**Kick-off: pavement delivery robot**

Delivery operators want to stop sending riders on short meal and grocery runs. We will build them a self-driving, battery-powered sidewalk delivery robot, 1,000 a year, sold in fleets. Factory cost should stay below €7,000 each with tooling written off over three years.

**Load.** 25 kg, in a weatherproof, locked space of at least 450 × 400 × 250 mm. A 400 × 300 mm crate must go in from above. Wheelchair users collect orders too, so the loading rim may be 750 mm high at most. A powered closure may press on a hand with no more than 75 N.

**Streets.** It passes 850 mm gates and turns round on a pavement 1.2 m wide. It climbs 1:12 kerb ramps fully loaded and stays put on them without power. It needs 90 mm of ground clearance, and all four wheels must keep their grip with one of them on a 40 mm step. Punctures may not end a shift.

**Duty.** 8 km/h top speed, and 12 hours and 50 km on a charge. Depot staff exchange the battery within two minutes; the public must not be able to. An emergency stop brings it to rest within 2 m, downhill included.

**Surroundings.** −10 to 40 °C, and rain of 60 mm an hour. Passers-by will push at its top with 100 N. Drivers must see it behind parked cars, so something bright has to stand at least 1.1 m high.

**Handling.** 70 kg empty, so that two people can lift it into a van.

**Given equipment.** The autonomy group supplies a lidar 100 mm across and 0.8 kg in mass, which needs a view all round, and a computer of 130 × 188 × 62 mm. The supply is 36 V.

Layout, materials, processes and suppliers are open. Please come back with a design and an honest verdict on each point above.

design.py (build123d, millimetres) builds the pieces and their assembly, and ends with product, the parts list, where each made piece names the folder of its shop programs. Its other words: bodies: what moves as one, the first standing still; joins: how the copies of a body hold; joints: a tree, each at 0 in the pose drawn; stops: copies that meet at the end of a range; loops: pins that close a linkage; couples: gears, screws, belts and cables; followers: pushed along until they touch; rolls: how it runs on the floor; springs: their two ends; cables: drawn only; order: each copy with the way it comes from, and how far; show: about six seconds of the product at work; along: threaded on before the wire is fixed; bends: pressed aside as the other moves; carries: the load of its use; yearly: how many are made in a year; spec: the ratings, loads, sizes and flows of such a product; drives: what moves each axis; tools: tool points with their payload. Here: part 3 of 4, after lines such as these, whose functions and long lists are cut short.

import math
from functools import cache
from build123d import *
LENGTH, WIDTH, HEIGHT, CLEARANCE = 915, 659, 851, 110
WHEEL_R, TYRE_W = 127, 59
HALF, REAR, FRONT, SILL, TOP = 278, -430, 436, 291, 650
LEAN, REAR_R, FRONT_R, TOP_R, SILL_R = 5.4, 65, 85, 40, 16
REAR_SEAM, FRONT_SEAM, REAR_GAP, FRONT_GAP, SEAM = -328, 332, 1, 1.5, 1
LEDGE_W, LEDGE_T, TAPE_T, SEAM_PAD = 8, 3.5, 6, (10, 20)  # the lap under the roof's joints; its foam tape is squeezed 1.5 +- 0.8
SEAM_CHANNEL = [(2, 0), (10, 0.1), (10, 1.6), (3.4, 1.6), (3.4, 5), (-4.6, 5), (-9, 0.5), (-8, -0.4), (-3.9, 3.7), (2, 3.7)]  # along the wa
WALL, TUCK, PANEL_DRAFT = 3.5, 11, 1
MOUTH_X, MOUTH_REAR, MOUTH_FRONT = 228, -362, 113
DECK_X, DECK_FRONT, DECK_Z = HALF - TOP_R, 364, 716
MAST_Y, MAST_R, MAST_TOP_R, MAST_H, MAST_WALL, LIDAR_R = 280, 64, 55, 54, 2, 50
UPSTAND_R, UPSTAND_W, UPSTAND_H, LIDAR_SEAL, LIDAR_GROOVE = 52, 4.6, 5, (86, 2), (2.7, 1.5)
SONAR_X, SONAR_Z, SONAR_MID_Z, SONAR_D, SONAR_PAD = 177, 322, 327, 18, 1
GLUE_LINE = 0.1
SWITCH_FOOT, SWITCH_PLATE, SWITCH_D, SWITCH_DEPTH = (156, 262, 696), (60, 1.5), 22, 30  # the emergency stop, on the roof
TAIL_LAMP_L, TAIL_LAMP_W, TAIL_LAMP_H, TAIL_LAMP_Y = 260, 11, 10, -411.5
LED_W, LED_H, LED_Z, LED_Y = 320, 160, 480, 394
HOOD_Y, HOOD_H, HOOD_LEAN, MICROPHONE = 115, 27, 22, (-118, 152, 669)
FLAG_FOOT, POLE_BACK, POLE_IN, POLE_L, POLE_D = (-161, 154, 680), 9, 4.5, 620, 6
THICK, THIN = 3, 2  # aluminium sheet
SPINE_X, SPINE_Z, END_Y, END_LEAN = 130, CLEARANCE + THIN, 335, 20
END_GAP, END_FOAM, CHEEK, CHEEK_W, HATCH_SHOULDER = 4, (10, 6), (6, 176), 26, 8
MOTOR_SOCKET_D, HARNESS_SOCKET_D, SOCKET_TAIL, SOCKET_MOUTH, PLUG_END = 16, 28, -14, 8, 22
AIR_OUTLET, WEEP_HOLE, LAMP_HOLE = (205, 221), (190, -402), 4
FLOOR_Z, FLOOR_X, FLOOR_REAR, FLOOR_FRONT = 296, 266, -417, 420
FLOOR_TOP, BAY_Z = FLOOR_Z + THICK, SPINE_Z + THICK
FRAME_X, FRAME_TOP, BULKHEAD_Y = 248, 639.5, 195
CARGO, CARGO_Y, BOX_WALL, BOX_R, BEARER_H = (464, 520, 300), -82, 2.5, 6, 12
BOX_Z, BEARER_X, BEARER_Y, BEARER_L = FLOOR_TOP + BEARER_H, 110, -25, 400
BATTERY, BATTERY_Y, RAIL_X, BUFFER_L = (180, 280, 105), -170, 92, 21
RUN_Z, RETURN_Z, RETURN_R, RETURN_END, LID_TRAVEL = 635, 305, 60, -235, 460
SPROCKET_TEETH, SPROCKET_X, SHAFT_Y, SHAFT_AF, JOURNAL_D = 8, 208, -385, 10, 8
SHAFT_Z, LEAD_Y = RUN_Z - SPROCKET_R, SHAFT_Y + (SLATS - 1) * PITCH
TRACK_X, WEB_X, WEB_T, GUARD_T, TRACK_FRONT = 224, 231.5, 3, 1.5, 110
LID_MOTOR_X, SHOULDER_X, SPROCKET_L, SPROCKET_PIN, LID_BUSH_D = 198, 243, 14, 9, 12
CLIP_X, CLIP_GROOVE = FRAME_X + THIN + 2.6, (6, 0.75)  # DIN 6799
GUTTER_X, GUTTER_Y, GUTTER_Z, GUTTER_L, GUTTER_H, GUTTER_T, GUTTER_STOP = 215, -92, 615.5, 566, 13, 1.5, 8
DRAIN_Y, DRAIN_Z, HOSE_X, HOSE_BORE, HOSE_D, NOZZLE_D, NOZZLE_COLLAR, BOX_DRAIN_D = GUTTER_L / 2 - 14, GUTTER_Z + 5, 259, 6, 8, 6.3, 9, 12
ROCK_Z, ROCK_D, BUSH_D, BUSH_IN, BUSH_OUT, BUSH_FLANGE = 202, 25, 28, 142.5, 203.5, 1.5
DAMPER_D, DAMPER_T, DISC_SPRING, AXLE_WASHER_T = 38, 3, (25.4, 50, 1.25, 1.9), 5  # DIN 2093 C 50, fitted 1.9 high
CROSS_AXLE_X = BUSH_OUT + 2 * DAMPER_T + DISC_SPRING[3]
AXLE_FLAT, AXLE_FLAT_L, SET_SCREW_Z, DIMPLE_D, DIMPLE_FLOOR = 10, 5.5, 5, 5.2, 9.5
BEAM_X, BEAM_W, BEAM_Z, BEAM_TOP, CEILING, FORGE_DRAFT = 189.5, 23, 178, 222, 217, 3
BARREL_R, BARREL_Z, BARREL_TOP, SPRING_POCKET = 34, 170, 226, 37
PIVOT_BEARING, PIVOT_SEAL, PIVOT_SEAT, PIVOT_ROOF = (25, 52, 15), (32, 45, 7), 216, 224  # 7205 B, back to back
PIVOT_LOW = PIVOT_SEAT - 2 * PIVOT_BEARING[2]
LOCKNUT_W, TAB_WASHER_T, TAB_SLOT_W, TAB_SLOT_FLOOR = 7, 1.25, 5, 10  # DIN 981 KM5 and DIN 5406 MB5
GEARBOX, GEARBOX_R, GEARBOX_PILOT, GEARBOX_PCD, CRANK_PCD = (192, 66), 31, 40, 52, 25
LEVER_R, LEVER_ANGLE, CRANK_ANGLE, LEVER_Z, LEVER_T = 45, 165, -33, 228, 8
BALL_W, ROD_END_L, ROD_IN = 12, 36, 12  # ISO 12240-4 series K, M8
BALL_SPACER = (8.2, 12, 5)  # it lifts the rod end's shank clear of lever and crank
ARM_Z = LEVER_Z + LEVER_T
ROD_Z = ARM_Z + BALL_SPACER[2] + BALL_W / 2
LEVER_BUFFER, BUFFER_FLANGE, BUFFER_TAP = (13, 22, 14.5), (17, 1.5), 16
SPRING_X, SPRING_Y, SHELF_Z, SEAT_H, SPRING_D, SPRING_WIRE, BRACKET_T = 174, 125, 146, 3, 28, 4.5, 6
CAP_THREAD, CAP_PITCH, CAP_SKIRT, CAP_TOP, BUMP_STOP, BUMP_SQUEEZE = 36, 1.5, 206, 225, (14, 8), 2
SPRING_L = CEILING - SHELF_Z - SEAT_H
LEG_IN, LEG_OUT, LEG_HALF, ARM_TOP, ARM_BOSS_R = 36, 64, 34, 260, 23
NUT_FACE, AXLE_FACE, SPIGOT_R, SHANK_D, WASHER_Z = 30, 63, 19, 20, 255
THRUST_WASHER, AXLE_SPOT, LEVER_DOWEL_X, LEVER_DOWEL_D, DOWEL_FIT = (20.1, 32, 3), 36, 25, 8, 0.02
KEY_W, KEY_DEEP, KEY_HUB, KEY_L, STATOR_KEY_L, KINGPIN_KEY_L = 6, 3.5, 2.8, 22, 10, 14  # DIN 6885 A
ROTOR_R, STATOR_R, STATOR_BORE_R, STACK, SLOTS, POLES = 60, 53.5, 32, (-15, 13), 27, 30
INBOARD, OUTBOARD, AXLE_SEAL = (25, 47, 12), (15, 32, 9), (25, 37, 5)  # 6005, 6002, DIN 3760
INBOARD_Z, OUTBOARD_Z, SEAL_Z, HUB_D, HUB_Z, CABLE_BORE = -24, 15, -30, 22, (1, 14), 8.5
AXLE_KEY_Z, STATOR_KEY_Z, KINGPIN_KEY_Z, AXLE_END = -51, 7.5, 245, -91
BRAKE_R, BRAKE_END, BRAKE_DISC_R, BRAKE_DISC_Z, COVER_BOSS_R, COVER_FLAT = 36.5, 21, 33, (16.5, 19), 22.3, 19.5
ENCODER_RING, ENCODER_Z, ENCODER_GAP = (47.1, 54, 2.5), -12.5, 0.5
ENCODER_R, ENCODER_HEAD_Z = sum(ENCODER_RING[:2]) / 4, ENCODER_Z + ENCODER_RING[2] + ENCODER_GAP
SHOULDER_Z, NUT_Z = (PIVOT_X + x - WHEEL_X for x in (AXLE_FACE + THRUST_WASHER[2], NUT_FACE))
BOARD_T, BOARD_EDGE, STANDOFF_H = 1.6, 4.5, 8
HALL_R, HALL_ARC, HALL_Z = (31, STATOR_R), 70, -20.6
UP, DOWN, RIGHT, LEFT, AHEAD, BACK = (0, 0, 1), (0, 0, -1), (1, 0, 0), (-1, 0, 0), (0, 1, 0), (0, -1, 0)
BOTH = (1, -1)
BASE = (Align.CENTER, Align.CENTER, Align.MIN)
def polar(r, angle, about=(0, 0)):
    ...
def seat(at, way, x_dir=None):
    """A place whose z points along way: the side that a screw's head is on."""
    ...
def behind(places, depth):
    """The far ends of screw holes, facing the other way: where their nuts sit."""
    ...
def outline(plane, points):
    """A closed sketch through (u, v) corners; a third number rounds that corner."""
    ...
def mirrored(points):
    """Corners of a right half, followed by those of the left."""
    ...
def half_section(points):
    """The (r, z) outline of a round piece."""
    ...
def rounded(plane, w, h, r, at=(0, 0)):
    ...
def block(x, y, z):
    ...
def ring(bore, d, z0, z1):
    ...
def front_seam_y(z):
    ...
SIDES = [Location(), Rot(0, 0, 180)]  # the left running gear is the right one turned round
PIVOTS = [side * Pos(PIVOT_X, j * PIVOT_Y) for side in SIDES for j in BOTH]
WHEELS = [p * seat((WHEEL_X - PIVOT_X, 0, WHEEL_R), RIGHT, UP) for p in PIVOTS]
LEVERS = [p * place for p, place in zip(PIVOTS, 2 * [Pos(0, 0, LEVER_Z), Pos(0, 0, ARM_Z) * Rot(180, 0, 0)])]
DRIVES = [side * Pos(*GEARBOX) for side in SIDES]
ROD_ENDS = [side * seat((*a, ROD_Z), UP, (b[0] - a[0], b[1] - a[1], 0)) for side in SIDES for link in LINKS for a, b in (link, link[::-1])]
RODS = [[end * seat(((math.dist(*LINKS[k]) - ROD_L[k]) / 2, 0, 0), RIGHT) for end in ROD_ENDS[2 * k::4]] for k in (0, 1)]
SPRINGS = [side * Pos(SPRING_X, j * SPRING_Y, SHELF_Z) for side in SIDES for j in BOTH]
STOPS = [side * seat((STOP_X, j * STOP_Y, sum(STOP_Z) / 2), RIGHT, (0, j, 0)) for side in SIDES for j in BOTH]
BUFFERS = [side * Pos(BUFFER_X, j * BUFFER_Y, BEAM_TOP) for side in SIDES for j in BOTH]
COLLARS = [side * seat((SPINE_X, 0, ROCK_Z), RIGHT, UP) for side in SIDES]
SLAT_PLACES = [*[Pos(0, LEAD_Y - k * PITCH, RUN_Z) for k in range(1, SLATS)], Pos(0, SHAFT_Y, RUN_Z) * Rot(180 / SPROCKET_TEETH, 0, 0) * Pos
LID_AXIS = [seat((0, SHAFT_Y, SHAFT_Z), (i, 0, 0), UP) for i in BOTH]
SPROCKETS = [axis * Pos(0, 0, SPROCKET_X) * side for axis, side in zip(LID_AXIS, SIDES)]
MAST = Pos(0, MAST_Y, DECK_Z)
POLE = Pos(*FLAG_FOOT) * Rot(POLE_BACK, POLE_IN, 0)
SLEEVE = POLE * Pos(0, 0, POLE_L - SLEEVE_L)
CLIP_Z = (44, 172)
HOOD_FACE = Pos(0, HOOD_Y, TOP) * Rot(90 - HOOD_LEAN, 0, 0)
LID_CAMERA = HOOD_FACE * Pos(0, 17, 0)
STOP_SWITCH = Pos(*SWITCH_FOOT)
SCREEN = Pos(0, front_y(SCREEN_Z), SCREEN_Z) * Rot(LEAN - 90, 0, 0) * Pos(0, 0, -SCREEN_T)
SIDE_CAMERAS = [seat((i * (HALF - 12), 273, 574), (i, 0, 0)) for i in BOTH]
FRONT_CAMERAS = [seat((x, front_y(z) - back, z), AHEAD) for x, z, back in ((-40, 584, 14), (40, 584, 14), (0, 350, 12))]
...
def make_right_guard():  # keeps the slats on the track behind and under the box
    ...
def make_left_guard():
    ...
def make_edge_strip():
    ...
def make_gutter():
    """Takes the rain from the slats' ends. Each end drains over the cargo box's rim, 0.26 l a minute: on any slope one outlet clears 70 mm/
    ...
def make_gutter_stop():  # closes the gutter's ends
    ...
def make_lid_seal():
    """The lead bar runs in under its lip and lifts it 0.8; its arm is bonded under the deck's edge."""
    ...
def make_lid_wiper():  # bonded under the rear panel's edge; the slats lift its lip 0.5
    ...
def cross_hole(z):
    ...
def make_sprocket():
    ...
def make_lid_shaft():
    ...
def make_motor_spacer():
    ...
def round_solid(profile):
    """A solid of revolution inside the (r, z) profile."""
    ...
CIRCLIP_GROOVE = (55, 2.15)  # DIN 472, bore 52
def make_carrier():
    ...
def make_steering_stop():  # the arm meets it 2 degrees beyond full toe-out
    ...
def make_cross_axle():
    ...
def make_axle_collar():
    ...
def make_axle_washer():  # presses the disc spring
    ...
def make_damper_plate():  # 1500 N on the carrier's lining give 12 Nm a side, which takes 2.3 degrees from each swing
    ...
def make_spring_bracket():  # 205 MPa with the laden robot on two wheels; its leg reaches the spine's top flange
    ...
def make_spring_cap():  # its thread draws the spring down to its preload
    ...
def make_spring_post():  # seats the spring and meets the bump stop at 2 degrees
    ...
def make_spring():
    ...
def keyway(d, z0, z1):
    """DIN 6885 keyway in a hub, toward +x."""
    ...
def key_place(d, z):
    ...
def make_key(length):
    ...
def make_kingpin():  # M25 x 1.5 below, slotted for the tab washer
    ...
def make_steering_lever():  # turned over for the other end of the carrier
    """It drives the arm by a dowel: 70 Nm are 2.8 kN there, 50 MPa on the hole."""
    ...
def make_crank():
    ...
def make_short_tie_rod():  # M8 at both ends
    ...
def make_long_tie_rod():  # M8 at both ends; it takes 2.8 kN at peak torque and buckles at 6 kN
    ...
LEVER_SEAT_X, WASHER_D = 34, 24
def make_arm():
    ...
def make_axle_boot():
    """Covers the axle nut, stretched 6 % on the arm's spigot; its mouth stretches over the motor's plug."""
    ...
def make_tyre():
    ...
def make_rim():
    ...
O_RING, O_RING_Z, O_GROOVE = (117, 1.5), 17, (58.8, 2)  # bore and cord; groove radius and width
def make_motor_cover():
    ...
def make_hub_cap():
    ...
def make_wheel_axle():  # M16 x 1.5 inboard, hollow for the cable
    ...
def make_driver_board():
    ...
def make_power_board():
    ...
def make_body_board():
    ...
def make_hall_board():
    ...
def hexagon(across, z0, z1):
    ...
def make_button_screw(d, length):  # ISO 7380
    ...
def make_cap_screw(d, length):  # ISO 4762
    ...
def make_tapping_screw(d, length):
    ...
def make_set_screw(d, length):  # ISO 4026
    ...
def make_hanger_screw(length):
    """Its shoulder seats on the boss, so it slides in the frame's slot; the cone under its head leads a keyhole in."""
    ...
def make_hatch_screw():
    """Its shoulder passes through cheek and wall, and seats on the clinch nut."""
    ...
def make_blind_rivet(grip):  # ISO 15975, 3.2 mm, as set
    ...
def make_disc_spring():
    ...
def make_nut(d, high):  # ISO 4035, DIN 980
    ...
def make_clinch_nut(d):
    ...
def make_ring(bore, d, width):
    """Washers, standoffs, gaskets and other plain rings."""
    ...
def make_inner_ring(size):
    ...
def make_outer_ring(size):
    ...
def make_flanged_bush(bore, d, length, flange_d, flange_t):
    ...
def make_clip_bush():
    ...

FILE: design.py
@cache
def make_lip_seal(size):  # DIN 3760, as sold: the case 0.2 over its bore, the lip 0.6 under its shaft
    r, case, width = size[0] / 2, size[1] / 2 + 0.1, size[2]
    with BuildPart() as p:
        revolve(half_section([(r + 1, 0), (case, 0), (case, width), (case - 1.5, width), (case - 1.5, 1.5), (r + 2.4, 1.5), (r + 1.8, width - 0.5), (r + 0.4, width - 0.5), (r - 0.3, width - 1.5)]), Axis.Z)
    return p.part


@cache
def make_e_clip():  # DIN 6799, 6
    with BuildPart() as p:
        with BuildSketch():
            Circle(6)
            Circle(3, mode=Mode.SUBTRACT)
            Rectangle(7, 5.3, align=(Align.MIN, Align.CENTER), mode=Mode.SUBTRACT)
        extrude(amount=0.7)
    return p.part


@cache
def make_insert():
    return ring(3, 4, -4, 0)


@cache
def make_pilot_pin():
    return round_solid([(3.6, -0.4), (3.6, 0), (2.78, 0), (2.78, THIN), (2.5, THIN), (2.5, 7.5), (1.8, 10)])


@cache
def make_deck_gasket():  # foam tape on the deck's ledge
    with BuildPart() as p:
        extrude(deck_outline(LEDGE_Z, LEDGE_W), 2 * TAPE_T, both=True)
        extrude(deck_outline(LEDGE_Z, 0.1), 2 * TAPE_T, both=True, mode=Mode.SUBTRACT)
        extrude(ledge_side(0, TAPE_T), HALF, both=True, mode=Mode.INTERSECT)
        for x, y in ((HALF, LEDGE_Y), (STRIP_X, MAST_Y)):
            add(block((-x, x), (0, y), (FRAME_TOP, TOP)), mode=Mode.SUBTRACT)
    return p.part


@cache
def make_tape(width, length):  # along the edge strips, and out to their edge under the rear seams
    with BuildPart() as p:
        Box(width, length, TAPE_T, align=BASE)
    return p.part


@cache
def make_seam_seal(side, end):
    """A channel behind a side seam, from the ledge over the shoulder down to the sill, where it drains outside the floor.
    Its foot is bonded in the nose or tail, and the side panel holds its lip bent back by 1.5 mm."""
    def section(angle, drop=0):
        x, z = polar(TOP_R - WALL, angle, (DECK_X, TOP - TOP_R - drop))
        out, y = polar(1, angle), front_seam_y(z) if end > 0 else REAR_SEAM
        return Face(Wire.make_polygon([(side * (x - n * out[0]), y + end * s, z - n * out[1]) for s, n in SEAM_CHANNEL]))

    with BuildPart() as p:
        loft([section(0, TOP - TOP_R - SILL - SILL_R), section(0)])
        loft([section(angle) for angle in range(0, 85, 12)])
        add(block((-LEDGE_X, LEDGE_X), (REAR, FRONT), (SILL, TOP)), mode=Mode.SUBTRACT)
    return p.part


@cache
def make_end_gasket():  # foam tape up both sides of an end plate and along its top; the lap below drains
    (wide, thick), x, top = END_FOAM, SPINE_X - 1, (FLOOR_Z - SPINE_Z) / math.cos(math.radians(END_LEAN)) + 0.5
    with BuildPart() as p:
        extrude(outline(Plane.XY, mirrored([(x - wide, top - wide), (x - wide, 4), (x, 4), (x, top)])), thick)
    return p.part


@cache
def make_o_ring(size):
    with BuildPart() as p:
        Torus(sum(size) / 2, size[1] / 2)
    return p.part


@cache
def make_nozzle(bore, d, length, flange_d):
    with BuildPart() as p:
        revolve(half_section([(bore / 2, -length), (d / 2 - 0.3, -length), (d / 2, 1 - length), (d / 2, 0), (flange_d / 2, 0), (flange_d / 2, 0.6), (bore / 2, 0.6)]), Axis.Z)
    return p.part


@cache
def make_drain_elbow():  # from the gutter's wall through the side frame; x points down
    reach = HOSE_X - WEB_X
    with BuildLine(Plane.XZ) as way:
        FilletPolyline((0, -GUTTER_T), (0, reach), (22, reach), radius=6)
    with BuildPart() as p:
        with BuildSketch(Plane.XY.offset(-GUTTER_T)):
            Circle(NOZZLE_D / 2)
            Circle(2.4, mode=Mode.SUBTRACT)
        sweep(path=way.line)
        add(ring(NOZZLE_D - 1, NOZZLE_COLLAR, 0, 3))
    return p.part


@cache
def make_locknut():  # DIN 981 KM5
    with BuildPart() as p:
        revolve(half_section([(12.5, 0), (19, 0), (19, LOCKNUT_W - 2), (16, LOCKNUT_W), (12.5, LOCKNUT_W)]), Axis.Z)
        with PolarLocations(19, 4):
            Box(4, 5, 20, mode=Mode.SUBTRACT)
    return p.part


@cache
def make_tab_washer():  # DIN 5406 MB5: its tongue lies in the kingpin's slot, and one of its 13 tabs is bent into the nut once that is tight
    t, tabs = TAB_WASHER_T, 13
    with BuildPart() as tab:
        extrude(half_section([(15.5, 0), (16.2, 0), (21, -2.2), (21, t - 2.2), (16.2, t), (15.5, t)]), 2, both=True)
    with BuildPart() as p:
        add(ring(25.1, 32, 0, t))
        add(block((10.5, 13), (-2.4, 2.4), (0, t)))
        with PolarLocations(0, tabs - 1, 360 / tabs, 360 - 360 / tabs):
            add(tab.part)
        extrude(half_section([(15.5, 0), (16.2, 0), (17.1, -0.6), (17.1, -4.5), (17.1 + t, -4.5), (17.1 + t, 0), (16.6, t), (15.5, t)]), 2.4, both=True)
    return p.part


@cache
def make_circlip():  # DIN 472
    with BuildPart() as p:
        add(ring(46, CIRCLIP_GROOVE[0], 0, 2))
        add(block((0, 30), (-5, 5), (0, 2)), mode=Mode.SUBTRACT)
    return p.part


@cache
def make_pivot_cap():  # a steel cup in a thin rubber skin, 0.3 over its bore as sold
    with BuildPart() as p:
        revolve(half_section([(0, 0), (26.15, 0), (26.15, 6), (25.7, 6.5), (24, 6.5), (24, 2), (0, 2)]), Axis.Z)
    return p.part


@cache
def make_rod_end():
    with BuildPart() as p:
        Cylinder(12, 9)
        with Locations(seat((0, 0, 0), RIGHT)):
            add(round_solid([(4.4, 10), (5.5, 17), (6.25, 24), (6.25, 31), (8, 31), (8, ROD_END_L)]))
            add(round_solid([(4, 20), (4, ROD_END_L)]), mode=Mode.SUBTRACT)
        Sphere(7.97, mode=Mode.SUBTRACT)
    return p.part


@cache
def make_rod_end_ball():
    with BuildPart() as p:
        Sphere(7.94)
        Box(20, 20, BALL_W, mode=Mode.INTERSECT)
        Hole(4)
    return p.part


@cache
def make_panel_socket(d):
    """It goes through the wall from inside, with its leads on."""
    with BuildPart() as p:
        add(round_solid([(d / 2 - 1, SOCKET_TAIL), (d / 2 - 1, -2 * THICK), (d / 2 + 3, -2 * THICK), (d / 2 + 3, -THICK), (d / 2, -THICK), (d / 2, SOCKET_MOUTH)]))
        add(round_solid([(d / 2 - 2.5, 0), (d / 2 - 2.5, SOCKET_MOUTH)]), mode=Mode.SUBTRACT)
    return p.part


@cache
def make_socket_nut(d):
    with BuildPart() as p:
        add(hexagon(d + 4, 0, 3))
        Hole(d / 2)
    return p.part


@cache
def make_plug(d):
    return round_solid([(d / 2 - 3, 0.5), (d / 2 - 2.48, 1.5), (d / 2 - 2.48, SOCKET_MOUTH), (d / 2 - 1.5, SOCKET_MOUTH), (d / 2 - 1.5, PLUG_END, 1.5)])


# ---------------------------------------------------------------- bought units
@cache
def make_stator_core():
    with BuildPart() as p:
        with BuildSketch(Plane.XY.offset(STACK[0])):
            Circle(STATOR_R)
            Circle(STATOR_R - 2.5, mode=Mode.SUBTRACT)
            with PolarLocations(STATOR_R, SLOTS, 180 / SLOTS):
                Rectangle(8, 2.2, mode=Mode.SUBTRACT)
            with PolarLocations(43.5, SLOTS):
                Rectangle(17, 4)
            Circle(STATOR_BORE_R + 4.5)
            Circle(STATOR_BORE_R, mode=Mode.SUBTRACT)
        extrude(amount=STACK[1] - STACK[0])
    return p.part


@cache
def make_stator_winding():
    """A coil on each tooth, the ring of their links, and the terminal that the cable ends on."""
    low = HALL_Z + BOARD_T
    with BuildPart() as coil:
        with BuildSketch(Plane.YZ.offset(38)), Locations((0, sum(STACK) / 2)):
            Rectangle(8.4, STACK[1] - STACK[0] + 8)
            Rectangle(4, STACK[1] - STACK[0], mode=Mode.SUBTRACT)
        extrude(amount=11)
    with BuildPart() as p:
        add(ring(68, 78, low, low + 3))
        with PolarLocations(0, SLOTS):
            add(coil.part)
        extrude(outline(Plane.XZ, [(35, low), (35, low + 3), (31.3, low + 3), (31.3, 0), (24, 0), (24, -8), (29.5, -8), (29.5, low)]), 5, both=True)
    return p.part


@cache
def make_magnet_ring():
    with BuildPart() as p:
        with BuildSketch(Plane.XY.offset(STACK[0])):
            Circle(ROTOR_R - 0.02)
            Circle(STATOR_R + 0.5, mode=Mode.SUBTRACT)
            with PolarLocations(STATOR_R + 1.5, POLES):
                Rectangle(4, 1.2, mode=Mode.SUBTRACT)
        extrude(amount=STACK[1] - STACK[0])
    return p.part


@cache
def make_brake_body():
    """The brake's steel magnet body is keyed on the axle and carries the stator; its armature and end plate close on the disc."""
    r, mouth, room, (low, high) = HUB_D / 2, COVER_BOSS_R + 2.2, BRAKE_DISC_R + 0.5, BRAKE_DISC_Z
    with BuildPart() as p:
        revolve(half_section([(r, HUB_Z[0] + 0.6), (r + 0.6, HUB_Z[0]), (STATOR_BORE_R - 0.6, HUB_Z[0]), (STATOR_BORE_R - 0.02, HUB_Z[0] + 0.6), (STATOR_BORE_R - 0.02, STACK[1]),
                              (BRAKE_R, STACK[1]), (BRAKE_R, BRAKE_END), (mouth, BRAKE_END), (mouth, HUB_Z[1]), (r, HUB_Z[1])]), Axis.Z)
        add(ring(HUB_D, 2 * room, low - 0.08, high + 0.08), mode=Mode.SUBTRACT)
        add(keyway(HUB_D, *HUB_Z), mode=Mode.SUBTRACT)
    return p.part

@cache
def make_brake_disc():
    with BuildSketch() as bore:
        Circle(COVER_BOSS_R + 1)
        Rectangle(2 * COVER_FLAT + 0.1, 2 * BRAKE_DISC_R, mode=Mode.INTERSECT)
    with BuildPart() as p:
        with BuildSketch(Plane.XY.offset(BRAKE_DISC_Z[0])):
            Circle(BRAKE_DISC_R)
            add(bore.sketch, mode=Mode.SUBTRACT)
        extrude(amount=BRAKE_DISC_Z[1] - BRAKE_DISC_Z[0])
        chamfer(p.faces().sort_by(Axis.Z)[-1].inner_wires()[0].edges(), 0.4)
    return p.part


@cache
def make_gearbox():
    with BuildPart() as p:
        revolve(half_section([(4.1, 171), (GEARBOX_R, 171), (GEARBOX_R, CEILING), (GEARBOX_PILOT / 2 - 0.02, CEILING), (GEARBOX_PILOT / 2 - 0.02, BEAM_TOP - 1), (17.55, BEAM_TOP - 1),
                              (17.55, 206), (20.1, 206), (20.1, 199.9), (4.1, 199.9)]), Axis.Z)
        with Locations(*GEARBOX_HOLES):
            Hole(2.5, 15)
    return p.part


@cache
def make_gearbox_output():
    with BuildPart() as p:
        add(round_solid([(20, 200), (20, 205.9), (17.5, 205.9), (17.5, LEVER_Z), (4.98, LEVER_Z), (4.98, LEVER_Z + 4.5), (4.5, LEVER_Z + 5)]))
        with Locations(*CRANK_HOLES):
            Hole(2.5, 19)
        with Locations(CRANK_DOWEL):
            Hole(2.51, 14.5)
    return p.part


@cache
def make_steering_stator():
    with BuildPart() as p:
        revolve(half_section([(0, 142), (29, 142), (30, 143), (30, 171), (4.05, 171), (4.05, 167), (17.5, 167), (17.5, 149), (4.05, 149), (4.05, 145), (0, 145)]), Axis.Z)
    return p.part


@cache
def make_steering_rotor():
    return round_solid([(4, 145.1), (4, 150), (17, 150), (17, 166), (4, 166), (4, 199.8)])


@cache
def make_lid_motor():
    """Worm gearmotor on the lid shaft; x points up."""
    with BuildPart() as p:
        extrude(rounded(Plane.XY, 70, 32, 12, (-20, 0)), -30)
        with Locations(seat((-55, 0, -15), LEFT)):
            Cylinder(14.5, 56, align=BASE)
        Hole(9.05)
        with Locations(*LID_MOTOR_HOLES):
            Hole(2, 11)
    return p.part


@cache
def make_lid_motor_hub():
    with BuildPart() as p:
        add(round_solid([(9, -30), (9, 0)]))
        add(hexagon(SHAFT_AF + 0.04, -30, 0), mode=Mode.SUBTRACT)
    return p.part


@cache
def make_battery():
    w, long, high = BATTERY
    with BuildPart() as p:
        Box(w, long, high, align=BASE)
        fillet(p.edges().filter_by(Axis.Y).group_by(Axis.Z)[-1], 8)
        Box(2 * RAIL_X + 4, long, 4, align=BASE)
        extrude(outline(Plane.XY.offset(70), mirrored([(55, -long / 2), (55, -long / 2 - 32, 10)])), 12)
        extrude(outline(Plane.XY.offset(70), mirrored([(45, -long / 2), (45, -long / 2 - 24, 5)])), 12, mode=Mode.SUBTRACT)
        mouth = [(long / 2 - 10, 0), (long / 2 - 1.5, 0), (long / 2, 1.5)]
        loft([blade(y, 17, grow) for y, grow in mouth], ruled=True, mode=Mode.SUBTRACT)
    return p.part


def blade(y, z, grow):
    """A section of the battery's connector; its tapers catch 3.5 mm of offset."""
    return outline(Plane.XZ.offset(-y), mirrored([(20 + grow, z + j * (7 + grow)) for j in (-1, 1)]))


def footed(w, long, holes, at=(0, 0)):
    """The 4 mm foot of a unit, with its two screw holes."""
    with BuildPart() as p:
        extrude(rounded(Plane.XY, w, long, 4, at), 4)
        with Locations(at), GridLocations(holes, 0, 2, 1):
            Hole(2.25)
    return p.part


@cache
def make_battery_socket():
    with BuildPart() as p:
        add(footed(86, 20, 72, (0, 10)))
        add(block((-27, 27), (0, 20), (0, 34)))
        loft([blade(y, 21, grow) for y, grow in ((-9.5, -2.1), (-6, -0.1), (0, -0.1))], ruled=True)
    return p.part


@cache
def make_contactor():
    with BuildPart() as p:
        add(footed(68, 24, 56))
        Cylinder(20, 48, align=BASE)
        with Locations((0, 0, 48)), GridLocations(20, 0, 2, 1):
            Cylinder(4.5, 9, align=BASE)
    return p.part


@cache
def make_fuse():
    with BuildPart() as p:
        add(footed(78, 26, 66))
        extrude(rounded(Plane.XY, 52, 26, 3), 28)
    return p.part


@cache
def make_reserve():
    with BuildPart() as p:
        add(footed(156, 70, 144))
        extrude(rounded(Plane.XY, 128, 70, 5), 40)
    return p.part


@cache
def make_resistor():
    with BuildPart() as p:
        add(footed(110, 48, 98))
        Box(84, 28, 26, align=BASE)
        with Locations((0, 0, 20)), GridLocations(0, 5, 1, 5):
            Box(84, 2.5, 6, align=BASE, mode=Mode.SUBTRACT)
    return p.part


@cache
def make_main_switch():
    with BuildPart() as p:
        add(footed(60, 34, 48))
        extrude(rounded(Plane.XY, 34, 34, 3), 26)
        extrude(rounded(Plane.XY, 28, 7, 3), 40)
    return p.part


@cache
def make_stop_switch():  # a mushroom on a threaded stem
    r = SWITCH_D / 2
    return round_solid([(r - 1.5, -SWITCH_DEPTH), (r - 1.5, -14), (r, -14), (r, 0), (15, 0), (15, 7), (20, 10), (20, 22, 6)])


@cache
def make_imu():
    with BuildPart() as p:
        add(footed(60, 34, 48))
        extrude(rounded(Plane.XY, 34, 34, 3), 20)
    return p.part


@cache
def make_computer():
    with BuildPart() as p:
        extrude(rounded(Plane.XY, 130, 160, 5), 62)
        with Locations((0, 0, 40)), GridLocations(9, 0, 13, 1):
            Box(6, 160, 22, align=BASE, mode=Mode.SUBTRACT)
        extrude(rounded(Plane.XY, 130, 188, 5), 4)
        with Locations(*COMPUTER_HOLES):
            Hole(2.25, 5)
    return p.part


@cache
def make_router():
    with BuildPart() as p:
        extrude(rounded(Plane.XY, 80, 110, 4), 30)
        extrude(rounded(Plane.XY, 40, 138, 4), 4)
        with Locations(*ROUTER_HOLES):
            Hole(2.25, 5)
    return p.part


@cache
def make_slab(w, long, high):
    """Antennas, light strips, pads and small sensors."""
    with BuildPart() as p:
        extrude(rounded(Plane.XY, w, long, min(w, long) / 4), high)
    return p.part


LIDAR_H, LIDAR_CAP = HEIGHT - DECK_Z - MAST_H, 12


@cache
def make_lidar():
    with BuildPart() as p:
        add(round_solid([(LIDAR_R, 0), (LIDAR_R, 4), (LIDAR_R - 0.7, 4), (LIDAR_R - 1.5, LIDAR_H - LIDAR_CAP)]))
        add(ring(sum(LIDAR_SEAL) - LIDAR_GROOVE[0], sum(LIDAR_SEAL) + LIDAR_GROOVE[0], 0, LIDAR_GROOVE[1]), mode=Mode.SUBTRACT)
        with Locations(*[(h.position.X, h.position.Y, 0) for h in MAST_HOLES]):
            Hole(2, 12)
    return p.part


@cache
def make_lidar_cap():
    return round_solid([(LIDAR_R - 0.5, 0), (LIDAR_R - 0.5, LIDAR_CAP, 3)])


@cache
def make_camera():
    with BuildPart() as p:
        add(round_solid([(8, 0), (8, 15.5, 4)]))
        extrude(rounded(Plane.XY, 42, 23, 4), -2)
        extrude(rounded(Plane.XY, 23, 23, 3), -15)
        with Locations(*CAMERA_HOLES):
            Hole(1.6, 3)
    return p.part


@cache
def make_lid_camera():
    return round_solid([(4.95, -18), (4.95, 0), (3.3, 0), (3.3, 2, 1)])


@cache
def make_sonar():
    return round_solid([(SONAR_D / 2 - 1, -16), (SONAR_D / 2 - GLUE_LINE, -14), (SONAR_D / 2 - GLUE_LINE, 0), (10.5, 0), (10, 1.2), (7.5, 1.2), (7.5, 0.7)])


@cache
def make_led_panel():
    with BuildPart() as p:
        add(block((-LED_W / 2, LED_W / 2), (-LED_H / 2, LED_H / 2), (-8, 7)))
        with Locations(*LED_HOLES):
            add(block((-10, 10), (-7, 7), (-2, 0)))
            Hole(2, 3)
    return p.part


def grille_frame(thick):
    with BuildPart() as p:
        extrude(rounded(Plane.XY, 80, 80, 4), -thick)
        with Locations(*GRILLE_HOLES):
            Hole(1.7)
    return p.part


@cache
def make_speaker():
    with BuildPart() as p:
        add(grille_frame(4))
        add(round_solid([(20, -30), (20, -16), (35, -4)]))
        add(round_solid([(10, -12), (33, 0)]), mode=Mode.SUBTRACT)
    return p.part


@cache
def make_fan():
    with BuildPart() as p:
        add(grille_frame(15))
        Hole(38)
        add(round_solid([(15, -14), (15, -1)]))
        with Locations((0, 0, -8)), PolarLocations(26.3, 7):
            Box(24.6, 14, 1.2, rotation=(40, 0, 0))
    return p.part


@cache
def make_fan_guard():
    with BuildPart() as p:
        with BuildSketch():
            for r in (37, 30, 23, 16, 9):
                Circle(r)
                Circle(r - 1.5, mode=Mode.SUBTRACT)
            with PolarLocations(28, 4, 45):
                Rectangle(40, 1.5)
            with Locations(*[(h.position.X, h.position.Y) for h in GRILLE_HOLES]):
                Circle(3.5)
                Circle(1.8, mode=Mode.SUBTRACT)
        extrude(amount=-1.5)
    return p.part


@cache
def make_rod(d, length, edge=0.2):
    with BuildPart() as p:
        Cylinder(d / 2, length, align=BASE)
        chamfer(p.edges().filter_by(GeomType.CIRCLE), edge)
    return p.part


# ---------------------------------------------------------------- assembly
if __name__ == "__main__":
    def placed(part, places, offset=Location()):
        return [Part(part.wrapped.Moved((place * offset).wrapped)) for place in places]

    HERE = [Location()]
    PIVOT_BEARINGS = [p * Pos(0, 0, z) for p in PIVOTS for z in (PIVOT_SEAT - PIVOT_BEARING[2], PIVOT_LOW)]
    INNER_FACES, OUTER_FACES, AXLE_ENDS = ([side * seat((x, 0, ROCK_Z), way) for side in SIDES] for x, way in ((BUSH_IN, LEFT), (BUSH_OUT, RIGHT), (CROSS_AXLE_X, RIGHT)))
    GUTTER_ENDS = [gutter * Pos((GUTTER_X + WEB_X) / 2, j * (GUTTER_L - GUTTER_STOP) / 2, GUTTER_Z + GUTTER_T) for gutter in GUTTERS for j in BOTH]
    CAMERAS = SIDE_CAMERAS + FRONT_CAMERAS

    assembly = Compound(children=[
        *placed(make_rear_panel(), HERE),  # Rear panel
        *placed(make_front_panel(), HERE),  # Front panel
        *placed(make_right_panel(), HERE),  # Right panel
        *placed(make_left_panel(), HERE),  # Left panel
        *placed(make_sill_door(), SIDES),  # Sill door
        *placed(make_deck(), HERE),  # Deck
        *placed(make_camera_bezel(), [HOOD_FACE]),  # Camera bezel
        *placed(make_screen(), [SCREEN]),  # Screen
        *placed(make_marker_lens(), MARKERS),  # Marker lens
        *placed(make_tail_lens(), [TAIL_LAMP]),  # Tail lens
        *placed(make_tail_lens(), [HEAD_LAMP]),  # Head lens
        *placed(make_mast(), [MAST], seat((0, 0, MAST_H), DOWN)),  # Mast
        *placed(make_mast_spacer(), behind([MAST * h for h in MAST_HOLES], THICK)),  # Mast spacer
        *placed(make_flag_socket(), [POLE]),  # Flag socket
        *placed(make_flag_sleeve(), [SLEEVE]),  # Flag sleeve
        *placed(make_flag(), [SLEEVE]),  # Flag
        *placed(make_flag_clip(), [SLEEVE * Pos(0, 0, z) for z in CLIP_Z]),  # Flag clip
        *placed(make_spine(), HERE),  # Spine
        *placed(make_end_plate(), SIDES),  # End plate
        *placed(make_pod(), SIDES),  # Pod
        *placed(make_floor(), HERE),  # Floor
        *placed(make_right_frame(), HERE),  # Right frame
        *placed(make_left_frame(), HERE),  # Left frame
        *placed(make_bulkhead(), HERE),  # Bulkhead
        *placed(make_mast_upright(), [MAST * side for side in SIDES]),  # Mast upright
        *placed(make_battery_rail(), [Pos(0, BATTERY_Y) * side for side in SIDES], Pos(RAIL_X, 0, BAY_Z)),  # Battery rail
        *placed(make_cargo_box(), HERE),  # Cargo box
        *placed(make_bearer(), [Pos(i * BEARER_X, BEARER_Y, FLOOR_TOP) for i in BOTH]),  # Bearer
        *placed(make_divider(), [Pos(0, CARGO_Y + 80, BOX_Z + BOX_WALL)]),  # Divider
        *placed(make_lead_bar(), [Pos(0, LEAD_Y, RUN_Z)]),  # Lead bar
        *placed(make_slat(), SLAT_PLACES),  # Slat
        *placed(make_slat_seal(), SLAT_PLACES[:-1]),  # Slat seal
        *placed(make_right_track(), HERE),  # Right track
        *placed(make_left_track(), HERE),  # Left track
        *placed(make_right_guard(), HERE),  # Right guard
        *placed(make_left_guard(), HERE),  # Left guard
        *placed(make_edge_strip(), [Pos(0, STRIP_Y) * side for side in SIDES]),  # Edge strip
        *placed(make_gutter(), GUTTERS),  # Gutter
        *placed(make_gutter_stop(), GUTTER_ENDS),  # Gutter stop
        *placed(make_lid_seal(), HERE),  # Lid seal
        *placed(make_lid_wiper(), HERE),  # Lid wiper
        *placed(make_lid_shaft(), LID_AXIS[:1]),  # Lid shaft
        *placed(make_sprocket(), SPROCKETS),  # Sprocket
        *placed(make_motor_spacer(), [LID_AXIS[0] * Pos(u, v, LID_MOTOR_X) for u, v in LID_MOTOR_HOLES]),  # Motor spacer
        *placed(make_cross_axle(), [seat((0, 0, ROCK_Z), RIGHT)]),  # Cross axle
        *placed(make_axle_collar(), COLLARS),  # Axle collar
        *placed(make_axle_washer(), AXLE_ENDS),  # Axle washer
        *placed(make_damper_plate(), OUTER_FACES, Pos(0, 0, DAMPER_T)),  # Damper plate
        *placed(make_spring_bracket(), SPRINGS),  # Spring bracket
        *placed(make_spring_post(), SPRINGS),  # Spring post
        *placed(make_spring(), SPRINGS, Pos(0, 0, SEAT_H)),  # Spring
        *placed(make_spring_cap(), SPRINGS, Pos(0, 0, -SHELF_Z)),  # Spring cap
        *placed(make_carrier(), SIDES),  # Carrier
        *placed(make_steering_stop(), STOPS),  # Steering stop
        *placed(make_crank(), DRIVES, Pos(0, 0, LEVER_Z)),  # Crank
        *placed(make_short_tie_rod(), RODS[0]),  # Short tie rod
        *placed(make_long_tie_rod(), RODS[1]),  # Long tie rod
        *placed(make_steering_lever(), LEVERS),  # Steering lever
        *placed(make_kingpin(), PIVOTS),  # Kingpin
        *placed(make_arm(), PIVOTS),  # Arm
        *placed(make_axle_boot(), PIVOTS, seat((LEG_IN, 0, WHEEL_R), LEFT)),  # Axle boot
        *placed(make_wheel_axle(), WHEELS),  # Wheel axle
        *placed(make_rim(), WHEELS),  # Rim
        *placed(make_motor_cover(), WHEELS),  # Motor cover
        *placed(make_hub_cap(), WHEELS),  # Hub cap
        *placed(make_tyre(), WHEELS),  # Tyre
        *placed(make_hall_board(), WHEELS, Pos(0, 0, HALL_Z)),  # Hall board
        *placed(make_driver_board(), DRIVERS),  # Driver board
        *placed(make_power_board(), [POWER]),  # Power board
        *placed(make_body_board(), [BODY]),  # Body board
        *placed(make_stator_core(), WHEELS),  # Stator core
        *placed(make_stator_winding(), WHEELS),  # Stator winding
        *placed(make_magnet_ring(), WHEELS),  # Magnet ring
        *placed(make_brake_body(), WHEELS),  # Brake body
        *placed(make_brake_disc(), WHEELS),  # Brake disc
        *placed(make_ring(*ENCODER_RING), WHEELS, Pos(0, 0, ENCODER_Z)),  # Encoder ring
        *placed(make_slab(14, 6, HUB_Z[0] - ENCODER_HEAD_Z), WHEELS, Pos(0, ENCODER_R, ENCODER_HEAD_Z)),  # Encoder head
        *placed(make_inner_ring(INBOARD), WHEELS, Pos(0, 0, INBOARD_Z)),  # Inboard bearing inner ring
        *placed(make_outer_ring(INBOARD), WHEELS, Pos(0, 0, INBOARD_Z)),  # Inboard bearing outer ring
        *placed(make_inner_ring(OUTBOARD), WHEELS, Pos(0, 0, OUTBOARD_Z)),  # Outboard bearing inner ring
        *placed(make_outer_ring(OUTBOARD), WHEELS, Pos(0, 0, OUTBOARD_Z)),  # Outboard bearing outer ring
        *placed(make_lip_seal(AXLE_SEAL), WHEELS, Pos(0, 0, SEAL_Z)),  # Axle seal
        *placed(make_o_ring(O_RING), WHEELS, Pos(0, 0, O_RING_Z)),  # Cover seal
        *placed(make_ring(5, CABLE_BORE + 0.4, 12), WHEELS, Pos(0, 0, AXLE_END)),  # Cable seal
        *placed(make_key(STATOR_KEY_L), WHEELS, key_place(HUB_D, STATOR_KEY_Z)),  # Stator key
        *placed(make_key(KEY_L), WHEELS, key_place(SHANK_D, AXLE_KEY_Z)),  # Axle key
        *placed(make_key(KINGPIN_KEY_L), PIVOTS, key_place(SHANK_D, KINGPIN_KEY_Z)),  # Kingpin key
        *placed(make_rod(LEVER_DOWEL_D, 30, 0.8), PIVOTS, Pos(LEVER_DOWEL_X, 0, LEVER_Z + 0.2)),  # Lever dowel
        *placed(make_ring(*THRUST_WASHER), WHEELS, Pos(0, 0, SHOULDER_Z - THRUST_WASHER[2])),  # Thrust washer
        *placed(make_ring(17, 30, 3), WHEELS, Pos(0, 0, NUT_Z - 3)),  # Axle nut washer
        *placed(make_nut(16, 16), WHEELS, Pos(0, 0, NUT_Z - 3 - 16)),  # Axle nut
        *placed(make_inner_ring(PIVOT_BEARING), PIVOT_BEARINGS),  # Pivot bearing inner ring
        *placed(make_outer_ring(PIVOT_BEARING), PIVOT_BEARINGS),  # Pivot bearing outer ring
        *placed(make_lip_seal(PIVOT_SEAL), PIVOTS, seat((0, 0, PIVOT_ROOF), DOWN)),  # Pivot seal
        *placed(make_circlip(), PIVOTS, Pos(0, 0, PIVOT_LOW - 2)),  # Pivot circlip
        *placed(make_tab_washer(), PIVOTS, Pos(0, 0, PIVOT_LOW - TAB_WASHER_T)),  # Pivot tab washer
        *placed(make_locknut(), PIVOTS, Pos(0, 0, PIVOT_LOW - TAB_WASHER_T - LOCKNUT_W)),  # Pivot locknut
        *placed(make_pivot_cap(), PIVOTS, Pos(0, 0, BARREL_Z + 0.5)),  # Pivot cap
        *placed(make_ring(8.4, WASHER_D, 4), PIVOTS, Pos(0, 0, WASHER_Z)),  # Kingpin washer
        *placed(make_flanged_bush(ROCK_D + 0.02, BUSH_D + 0.06, 20, 35, BUSH_FLANGE), INNER_FACES),  # Rocker bush
        *placed(make_ring(ROCK_D + 0.02, BUSH_D + 0.06, 20), OUTER_FACES, Pos(0, 0, -20.6)),  # Outer rocker bush
        *placed(make_ring(ROCK_D + 2, DAMPER_D, DAMPER_T), OUTER_FACES),  # Damper lining
        *placed(make_disc_spring(), OUTER_FACES, Pos(0, 0, 2 * DAMPER_T)),  # Disc spring
        *placed(make_rod(*BUMP_STOP, 1), SPRINGS, Pos(0, 0, SEAT_H + SPRING_L - BUMP_STOP[1])),  # Bump stop
        *placed(make_gearbox(), DRIVES),  # Gearbox
        *placed(make_gearbox_output(), DRIVES),  # Gearbox output
        *placed(make_steering_stator(), DRIVES),  # Steering stator
        *placed(make_steering_rotor(), DRIVES),  # Steering rotor
        *placed(make_rod(5, 14, 0.5), [d * CRANK_DOWEL for d in DRIVES], Pos(0, 0, -14)),  # Crank dowel
        *placed(make_flanged_bush(4.2, 6, 6, 10, 1), STOP_SCREWS),  # Stop sleeve
        *placed(make_ring(*LEVER_BUFFER), BUFFERS),  # Lever buffer
        *placed(make_flanged_bush(8.2, LEVER_BUFFER[0], LEVER_BUFFER[2], *BUFFER_FLANGE), BUFFERS, Pos(0, 0, LEVER_BUFFER[2])),  # Buffer sleeve
        *placed(make_rod_end(), ROD_ENDS),  # Rod end
        *placed(make_rod_end_ball(), ROD_ENDS),  # Rod end ball
        *placed(make_ring(*BALL_SPACER), ROD_ENDS, Pos(0, 0, ARM_Z - ROD_Z)),  # Rod end spacer
        *placed(make_nut(8, 4), ROD_ENDS, seat((ROD_END_L, 0, 0), RIGHT)),  # Jam nut
        *placed(make_lid_motor(), LID_AXIS[:1], Pos(0, 0, LID_MOTOR_X)),  # Lid motor
        *placed(make_lid_motor_hub(), LID_AXIS[:1], Pos(0, 0, LID_MOTOR_X)),  # Lid motor hub
        *placed(make_clip_bush(), LID_AXIS, Pos(0, 0, FRAME_X + THIN)),  # Lid bush
        *placed(make_e_clip(), LID_AXIS, Pos(0, 0, CLIP_X)),  # Lid shaft clip
        *placed(make_ring(1.9, 3.08, 16), SPROCKETS, cross_hole(SPROCKET_PIN) * Pos(0, 0, -16)),  # Sprocket pin
        *placed(make_rod(6, 3), [Pos(LID_MAGNET_X, LEAD_Y + 7.2, RUN_Z - 1.5)]),  # Lid magnet
        *placed(make_slab(11, 23, 6), [seat((LID_MAGNET_X, MOUTH_FRONT, RUN_Z - 3), AHEAD)]),  # Lid sensor
        *placed(make_drain_elbow(), DRAINS),  # Drain nozzle
        *placed(make_ring(HOSE_BORE, HOSE_D, DRAIN_Z - 10 - HOSES[0].position.Z), HOSES),  # Drain hose
        *placed(make_nozzle(9, BOX_DRAIN_D, 24, 20), [BOX_DRAIN]),  # Box drain
        *placed(make_battery(), [Pos(0, BATTERY_Y, BAY_Z + 4)]),  # Battery
        *placed(make_battery_socket(), [SOCKET]),  # Battery socket
        *placed(make_rod(25, BUFFER_L, 1), END_FACES[1:], Pos(0, 76, 0)),  # Battery buffer
        *placed(make_end_gasket(), END_FACES),  # End gasket
        *placed(make_hatch_screw(), HATCH_SCREWS),  # Hatch screw
        *placed(make_pilot_pin(), END_PINS),  # Hatch pin
        *placed(make_contactor(), [CONTACTOR]),  # Contactor
        *placed(make_fuse(), [FUSE]),  # Main fuse
        *placed(make_reserve(), [RESERVE]),  # Reserve battery
        *placed(make_resistor(), [RESISTOR]),  # Brake resistor
        *placed(make_main_switch(), [MAIN_SWITCH]),  # Main switch
        *placed(make_stop_switch(), [STOP_SWITCH], Pos(0, 0, SWITCH_PLATE[1])),  # Stop switch
        *placed(make_ring(SWITCH_D + 0.3, *SWITCH_PLATE), [STOP_SWITCH]),  # Stop switch plate
        *placed(make_socket_nut(SWITCH_D), [STOP_SWITCH], Pos(0, 0, -WALL - 3)),  # Stop switch nut
        *placed(make_slab(46, 46, STANDOFF_H - THICK), DRIVERS, Pos(0, 2, THICK - STANDOFF_H)),  # Thermal pad
        *placed(make_computer(), [COMPUTER]),  # Computer
        *placed(make_router(), [ROUTER]),  # Router
        *placed(make_slab(50, 30, 8), ANTENNAS),  # Antenna
        *placed(make_imu(), [IMU]),  # Inertial unit
        *placed(make_lidar(), [MAST], Pos(0, 0, MAST_H)),  # Lidar
        *placed(make_lidar_cap(), [MAST], Pos(0, 0, MAST_H + LIDAR_H - LIDAR_CAP)),  # Lidar cap
        *placed(make_o_ring(LIDAR_SEAL), [MAST], Pos(0, 0, MAST_H + LIDAR_GROOVE[1] / 2)),  # Lidar seal
        *placed(make_camera(), CAMERAS),  # Camera
        *placed(make_ring(16, 23, 12), CAMERAS, Pos(0, 0, -1.75)),  # Camera gasket
        *placed(make_deck_gasket(), HERE),  # Deck gasket
        *placed(make_tape(LEDGE_W, 2 * (LEDGE_Y - STRIP_Y)), [Pos(i * (STRIP_X + LEDGE_W / 2), STRIP_Y, LEDGE_Z) for i in BOTH]),  # Strip gasket
        *placed(make_tape(*SEAM_PAD), [Pos(i * (STRIP_X + LEDGE_W + SEAM_PAD[0] / 2), REAR_SEAM, LEDGE_Z) for i in BOTH]),  # Seam gasket
        *placed(make_seam_seal(1, 1), HERE),  # Front right seam seal
        *placed(make_seam_seal(1, -1), HERE),  # Rear right seam seal
        *placed(make_seam_seal(-1, -1), HERE),  # Rear left seam seal
        *placed(make_seam_seal(-1, 1), HERE),  # Front left seam seal
        *placed(make_rod(2.9, 5), [Pos(*MICROPHONE)]),  # Microphone
        *placed(make_lid_camera(), [LID_CAMERA]),  # Lid camera
        *placed(make_sonar(), REAR_SONARS),  # Rear sonar
        *placed(make_sonar(), FRONT_SONARS),  # Front sonar
        *placed(make_led_panel(), [LED_PANEL]),  # LED panel
        *placed(make_slab(72, 3.6, 2), MARKERS, Pos(0, 0, 3.5)),  # Marker light
        *placed(make_slab(250, 5, 2), [TAIL_LAMP]),  # Tail light
        *placed(make_slab(250, 5, 2), [HEAD_LAMP], Pos(0, 0, TAIL_LAMP_H - 4)),  # Head light
        *placed(make_ring(1.8, LAMP_HOLE + 0.4, 6), [TAIL_LEAD], Pos(0, 0, -7)),  # Lamp wire seal
        *placed(make_speaker(), GRILLES[:1]),  # Speaker
        *placed(make_fan(), GRILLES[1:]),  # Fan
        *placed(make_fan_guard(), GRILLES[1:], Pos(0, 0, -15)),  # Fan guard
        *placed(make_rod(79.4, 6), GRILLES[1:], Pos(0, 0, 4.5)),  # Fan filter
        *placed(make_slab(72, 42, 0.5), [Pos(*AIR_OUTLET, FLOOR_TOP)]),  # Vent mesh
        *placed(make_slab(80, 40, 0.5), SIGNS),  # Seat sign

        *placed(make_rod(POLE_D, POLE_L - 3), [POLE], Pos(0, 0, 3)),  # Flag pole
        *placed(make_ring(8.4, 16, 1.6), [POLE], Pos(0, 0, -WALL - 1.6)),  # Flag washer
        *placed(make_nut(8, 8), [POLE], Pos(0, 0, -WALL - 1.6 - 8)),  # Flag nut
        *placed(make_panel_socket(MOTOR_SOCKET_D), MOTOR_SOCKETS),  # Motor socket
        *placed(make_socket_nut(MOTOR_SOCKET_D), MOTOR_SOCKETS),  # Motor socket nut
        *placed(make_plug(MOTOR_SOCKET_D), MOTOR_SOCKETS),  # Motor plug
        *placed(make_panel_socket(HARNESS_SOCKET_D), [HARNESS_SOCKET]),  # Harness socket
        *placed(make_socket_nut(HARNESS_SOCKET_D), [HARNESS_SOCKET]),  # Harness socket nut
        *placed(make_plug(HARNESS_SOCKET_D), [HARNESS_SOCKET]),  # Harness plug
        *placed(make_clinch_nut(4), SPINE_NUTS_M4),  # Spine nut M4
        *placed(make_clinch_nut(5), SPINE_NUTS_M5),  # Spine nut M5
        *placed(make_clinch_nut(6), SPINE_NUTS_M6),  # Spine nut M6
        *placed(make_clinch_nut(4), FLOOR_NUTS_M4),  # Floor nut M4
        *placed(make_clinch_nut(5), FLOOR_NUTS_M5),  # Floor nut M5
        *placed(make_pilot_pin(), POD_PINS),  # Pod pin
        *placed(make_clinch_nut(4), BULKHEAD_NUTS),  # Bulkhead nut
        *placed(make_ring(3, 4.2, STANDOFF_H), SPINE_STANDOFFS),  # Spine standoff
        *placed(make_ring(3, 4.2, STANDOFF_H), BULKHEAD_STANDOFFS),  # Bulkhead standoff
        *placed(make_set_screw(5, 20), COLLARS, seat((DIMPLE_FLOOR + 20, 0, SET_SCREW_Z), RIGHT)),  # Collar set screw
        *placed(make_button_screw(4, 12), [w * h for w in WHEELS for h in COVER_HOLES]),  # Cover screw
        *placed(make_button_screw(8, 16), PIVOTS, Pos(0, 0, WASHER_Z + 4)),  # Kingpin screw
        *placed(make_button_screw(8, 25), ROD_ENDS, Pos(0, 0, BALL_W / 2)),  # Rod end screw
        *placed(make_button_screw(8, 20), AXLE_ENDS, Pos(0, 0, AXLE_WASHER_T)),  # Axle screw
        *placed(make_button_screw(5, 12), [d * h for d in DRIVES for h in GEARBOX_HOLES]),  # Gearbox screw
        *placed(make_cap_screw(5, 16), [d * h for d in DRIVES for h in CRANK_HOLES]),  # Crank screw
        *placed(make_cap_screw(6, 12), COLLAR_SCREWS),  # Collar screw
        *placed(make_button_screw(6, 16), BRACKET_SCREWS),  # Bracket screw
        *placed(make_button_screw(6, 20), SPRINGS, seat((0, 0, -BRACKET_T), DOWN)),  # Post screw
        *placed(make_button_screw(4, 16), STOP_SCREWS, Pos(0, 0, 1)),  # Stop screw
        *placed(make_button_screw(8, 30), BUFFERS, Pos(0, 0, LEVER_BUFFER[2] + BUFFER_FLANGE[1])),  # Buffer screw
        *placed(make_button_screw(5, 10), FLOOR_SCREWS),  # Floor screw
        *placed(make_button_screw(5, 8), POD_SCREWS),  # Pod screw
        *placed(make_tapping_screw(4.2, 13), RAIL_SCREWS),  # Rail screw
        *placed(make_button_screw(4, 10), BAY_UNIT_SCREWS + WALL_UNIT_SCREWS),  # Bay unit screw
        *placed(make_button_screw(3, 6), BAY_BOARD_SCREWS + BODY_BOARD_SCREWS),  # Board screw
        *placed(make_button_screw(4, 8), FRAME_SCREWS),  # Frame screw
        *placed(make_button_screw(4, 8), BULKHEAD_SCREWS),  # Bulkhead screw
        *placed(make_button_screw(4, 8), UNIT_SCREWS),  # Unit screw
        *placed(make_button_screw(4, 10), UPRIGHT_SCREWS),  # Upright screw
        *placed(make_button_screw(4, 10), IMU_SCREWS),  # Inertial unit screw
        *placed(make_insert(), TRACK_INSERTS),  # Track insert
        *placed(make_button_screw(3, 8), FOOT_SCREWS),  # Foot screw
        *placed(make_button_screw(3, 5), LUG_SCREWS),  # Lug screw
        *placed(make_blind_rivet(WEB_T + GUTTER_T), GUTTER_RIVETS),  # Gutter rivet
        *placed(make_button_screw(4, 20), BOX_SCREWS),  # Box screw
        *placed(make_cap_screw(4, 60), LID_MOTOR_SCREWS),  # Lid motor screw
        *placed(make_tapping_screw(4.2, 13), TRACK_SCREWS),  # Track screw
        *placed(make_hanger_screw(13), SLIDE_SCREWS),  # Track slide screw
        *placed(make_tapping_screw(2.9, 9.5), STRIP_SCREWS + GUARD_SCREWS),  # Strip screw
        *placed(make_cap_screw(4, 70), [MAST * h for h in MAST_HOLES]),  # Mast screw
        *placed(make_tapping_screw(4.2, 13), DECK_SCREWS),  # Deck screw
        *placed(make_tapping_screw(4.2, 13), REAR_SCREWS + FRONT_SCREWS),  # Panel screw
        *placed(make_hanger_screw(16), SIDE_SCREWS),  # Hanger screw
        *placed(make_tapping_screw(3.5, 19), LOCK_SCREWS),  # Panel lock screw
        *placed(make_tapping_screw(3.5, 9.5), DOOR_SCREWS),  # Door screw
        *placed(make_tapping_screw(2.9, 9.5), [c * h for c in CAMERAS for h in CAMERA_HOLES]),  # Camera screw
        *placed(make_tapping_screw(2.9, 13), [GRILLES[0] * h for h in GRILLE_HOLES]),  # Speaker screw
        *placed(make_tapping_screw(2.9, 25), [GRILLES[1] * h for h in GRILLE_HOLES], Pos(0, 0, 12.5)),  # Fan screw
        *placed(make_tapping_screw(3.5, 13), [LED_PANEL * h for h in LED_HOLES]),  # LED panel screw
    ])


# ---------------------------------------------------------------- product
def one(name, k=0):
    return f"{name}-{k + 1}"


def some(name, count, k=0):
    """The k-th set of so many copies."""
    return [one(name, k * count + i) for i in range(count)]


def each(k, *names):
    return [one(name, k) for name in names]


def spot(place, at=(0, 0, 0)):
    return list((place * Pos(*at)).position)


def axis_of(place, sense=1):
    return list(Plane(place).z_dir * sense)


def made(material, finish, **more):
    return {"material": material, "finish": finish, **more}


def bought(name, finish=None, grams=None, **more):
    return {"bought": name, **({"finish": finish} if finish else {}), **({"grams": grams} if grams else {}), **more}


def thread(d, start, end, pitch=None, male=False):
    return {"male": male, "d": d, "pitch": pitch or PITCHES[d], "from": list(start), "to": list(end)}


def threads_under(d, holes, start, end):
    return [thread(d, spot(h, (0, 0, -start)), spot(h, (0, 0, -end))) for h in holes]


def put(copies, way=None, travel=40):
    return {"put": [copies] if isinstance(copies, str) else copies, **({"from": list(way), "travel": travel} if way else {})}


def driven(name, places, first=0, sense=1, travel=25):
    """Steps that bring in fasteners along their own axes, those that point alike together."""
    ways = {}
    for k, place in enumerate(places):
        ways.setdefault(tuple(round(v, 4) + 0.0 for v in axis_of(place, sense)), []).append(one(name, first + k))
    return [put(copies, way, travel) for way, copies in ways.items()]


def group(name, steps, way, travel):
    return [{"group": name, "steps": steps}, put("@" + name, way, travel)]


def against(way):
    return [-v for v in way]


SIDE_NAMES, CORNERS = ("right", "left"), ("front right", "rear right", "rear left", "front left")
OUTWARD = (RIGHT, LEFT)
HUB_MOTOR = "frameless outer-rotor motor 36 V 150 W, 27 slots, 30 poles, 1.6 Nm/A, with thermistor"
HUB_BRAKE = "spring-applied brake for hub motors, 64 x 20, 4 Nm, coil 36 V, 18 W to lift and 2 W to hold"
ROOF_TAPE = "self-adhesive soft closed-cell foam tape 8 x 6, 10 kPa as squeezed"
SEAM_SEALS = [f"{corner.capitalize()} seam seal" for corner in CORNERS]
WHEEL_ENCODER = "magnetic ring encoder 1024 lines"
GEARMOTOR = "planetary gearbox 64:1 with brushless motor 36 V 200 W, motor encoder and absolute output encoder"
LID_MOTOR = "sealed self-locking worm gear motor 12 V 22 W, 45 rpm, 1.5 Nm, with encoder and hexagon hollow shaft"
LIDAR = "spinning lidar 12 V 10 W, 32 beams"
ROD_END = "rod end M8, ISO 12240-4 series K, sealed"
PIVOT_7205 = "angular contact bearing 7205 B, 25 x 52 x 15"
WHEEL_6005, WHEEL_6002 = "sealed ball bearing 6005-2RS C3, 25 x 47 x 12", "sealed ball bearing 6002-2RS C3, 15 x 32 x 9"
SHEET, WHITE, DARK, BLACK = "aluminium 5052-H32", "#f2f4f6 plastic", "#33373d paint", "#1c1d21 paint"

PIECES = {
    "Rear panel": made("ASA", WHITE),
    "Front panel": made("ASA", WHITE),
    "Right panel": made("ASA", WHITE),
    "Left panel": made("ASA", WHITE),
    "Sill door": made("ASA", WHITE),
    "Deck": made("ASA", WHITE),
    "Camera bezel": made("acrylic", "black plastic"),
    "Screen": made("PC", "#0b0b0e plastic"),
    "Marker lens": made("PC", "#cfc2cb plastic"),
    "Tail lens": made("PC", "#d4202c plastic"),
    "Head lens": made("PC", "clear", folder="tail_lens"),
    "Mast": made("aluminium 3003-H14", "#a9b7c4 paint"),
    "Mast spacer": made("aluminium 6061-T6", "aluminium"),
    "Flag socket": made("aluminium 6061-T6", "white paint"),
    "Flag sleeve": made("ABS", "black plastic"),
    "Flag": made("PC", "#c0140f plastic"),
    "Flag clip": made("PC", "black plastic"),
    "Spine": made(SHEET, DARK),
    "End plate": made(SHEET, DARK),
    "Pod": made(SHEET, DARK),
    "Floor": made(SHEET, DARK),
    "Right frame": made(SHEET, "aluminium"),
    "Left frame": made(SHEET, "aluminium"),
    "Bulkhead": made(SHEET, "aluminium"),
    "Mast upright": made(SHEET, "aluminium"),
    "Battery rail": made("PVC", "black plastic"),
    "Cargo box": made("ABS", "#55595f plastic"),
    "Bearer": made("PVC", "grey plastic"),
    "Divider": made("PP", "#55595f plastic"),
    "Lead bar": made("aluminium 6063-T6", "aluminium"),
    "Slat": made("aluminium 6063-T6", "aluminium"),
    "Slat seal": made("rubber EPDM", "black rubber"),
    "Right track": made("acetal (POM)", "black plastic"),
    "Left track": made("acetal (POM)", "black plastic"),
    "Right guard": made("stainless steel 304", "stainless steel"),
    "Left guard": made("stainless steel 304", "stainless steel"),
    "Edge strip": made("PVC", "black plastic"),
    "Gutter": made("PVC", "black plastic"),
    "Gutter stop": made("PVC", "black plastic"),
    "Lid seal": made("rubber EPDM", "black rubber"),
    "Lid wiper": made("rubber EPDM", "black rubber"),
    "Lid shaft": made("stainless steel 303", "stainless steel"),
    "Sprocket": made("acetal (POM)", "white plastic"),
    "Motor spacer": made("aluminium 6061-T6", "aluminium"),
    "Cross axle": made("stainless steel 303", "stainless steel"),
    "Axle collar": made("aluminium 6061-T6", "aluminium"),
    "Axle washer": made("stainless steel 304", "stainless steel"),
    "Damper plate": made("stainless steel 304", "stainless steel"),
    "Spring bracket": made("structural steel S355", "zinc steel"),
    "Spring post": made("acetal (POM)", "black plastic"),
    "Spring": made("spring steel", "blackened steel"),
    "Spring cap": made("aluminium 6061-T6", BLACK, threads=[thread(CAP_THREAD, (0, 0, CAP_SKIRT), (0, 0, BEAM_TOP - 3), CAP_PITCH, male=True)]),
    "Carrier": made("aluminium 6061-T6", BLACK, threads=[thread(CAP_THREAD, *[(SPRING_X, j * SPRING_Y, z) for z in (BEAM_TOP, CAP_SKIRT)], CAP_PITCH) for j in BOTH]),
    "Steering stop": made("rubber NR", "black rubber"),
    "Crank": made("structural steel S355", "zinc steel"),
    "Short tie rod": made("stainless steel 303", "stainless steel"),
    "Long tie rod": made("stainless steel 303", "stainless steel"),
    "Steering lever": made("structural steel S355", BLACK),
    "Kingpin": made("alloy steel 42CrMo4", "zinc steel"),
    "Arm": made("aluminium 6061-T6", "#2a2c32 paint"),
    "Axle boot": made("rubber EPDM", "black rubber"),
    "Wheel axle": made("alloy steel 42CrMo4", "zinc steel"),
    "Rim": made("aluminium 6061-T6", BLACK),
    "Motor cover": made("aluminium 6061-T6", BLACK),
    "Hub cap": made("ASA", "#26272d plastic"),
    "Tyre": made("rubber NR", "black rubber"),
    "Hall board": made("FR4", "green plastic"),
    "Driver board": made("FR4", "green plastic"),
    "Power board": made("FR4", "green plastic"),
    "Body board": made("FR4", "green plastic"),
    "Stator core": bought(HUB_MOTOR, "steel", 680, material="electrical steel M270-35A"),
    "Stator winding": bought(HUB_MOTOR, "copper", 340, material="copper"),
    "Magnet ring": bought(HUB_MOTOR, "nickel", 440, material="steel"),
    "Brake body": bought(HUB_BRAKE, "steel", 330, material="steel"),
    "Brake disc": bought(HUB_BRAKE, "#4a3b30 plastic", 20),
    "Encoder ring": bought("pole ring for a " + WHEEL_ENCODER, "black plastic", 12),
    "Encoder head": bought("read head for a " + WHEEL_ENCODER, "black plastic", 3),
    "Inboard bearing inner ring": bought(WHEEL_6005, "steel", material="bearing steel 100Cr6"),
    "Inboard bearing outer ring": bought(WHEEL_6005, "steel", material="bearing steel 100Cr6"),
    "Outboard bearing inner ring": bought(WHEEL_6002, "steel", material="bearing steel 100Cr6"),
    "Outboard bearing outer ring": bought(WHEEL_6002, "steel", material="bearing steel 100Cr6"),
    "Axle seal": bought("lip seal DIN 3760, 25 x 37 x 5", "black rubber", 6, material="rubber NBR"),
    "Cover seal": bought("ORING 117x1.5"),
    "Cable seal": bought("cable sealing insert 5 x 8.9 x 12", "black rubber", material="rubber NBR"),
    "Stator key": bought("parallel key DIN 6885 A, 6 x 6 x 10", "steel", material="steel C45"),
    "Axle key": bought("parallel key DIN 6885 A, 6 x 6 x 22", "steel", material="steel C45"),
    "Kingpin key": bought("parallel key DIN 6885 A, 6 x 6 x 14", "steel", material="steel C45"),
    "Lever dowel": bought("ISO2338 8x30", "blackened steel"),
    "Thrust washer": bought("hardened washer 20 x 32 x 3", "blackened steel", material="steel C45"),
    "Axle nut washer": bought("ISO7089 M16"),
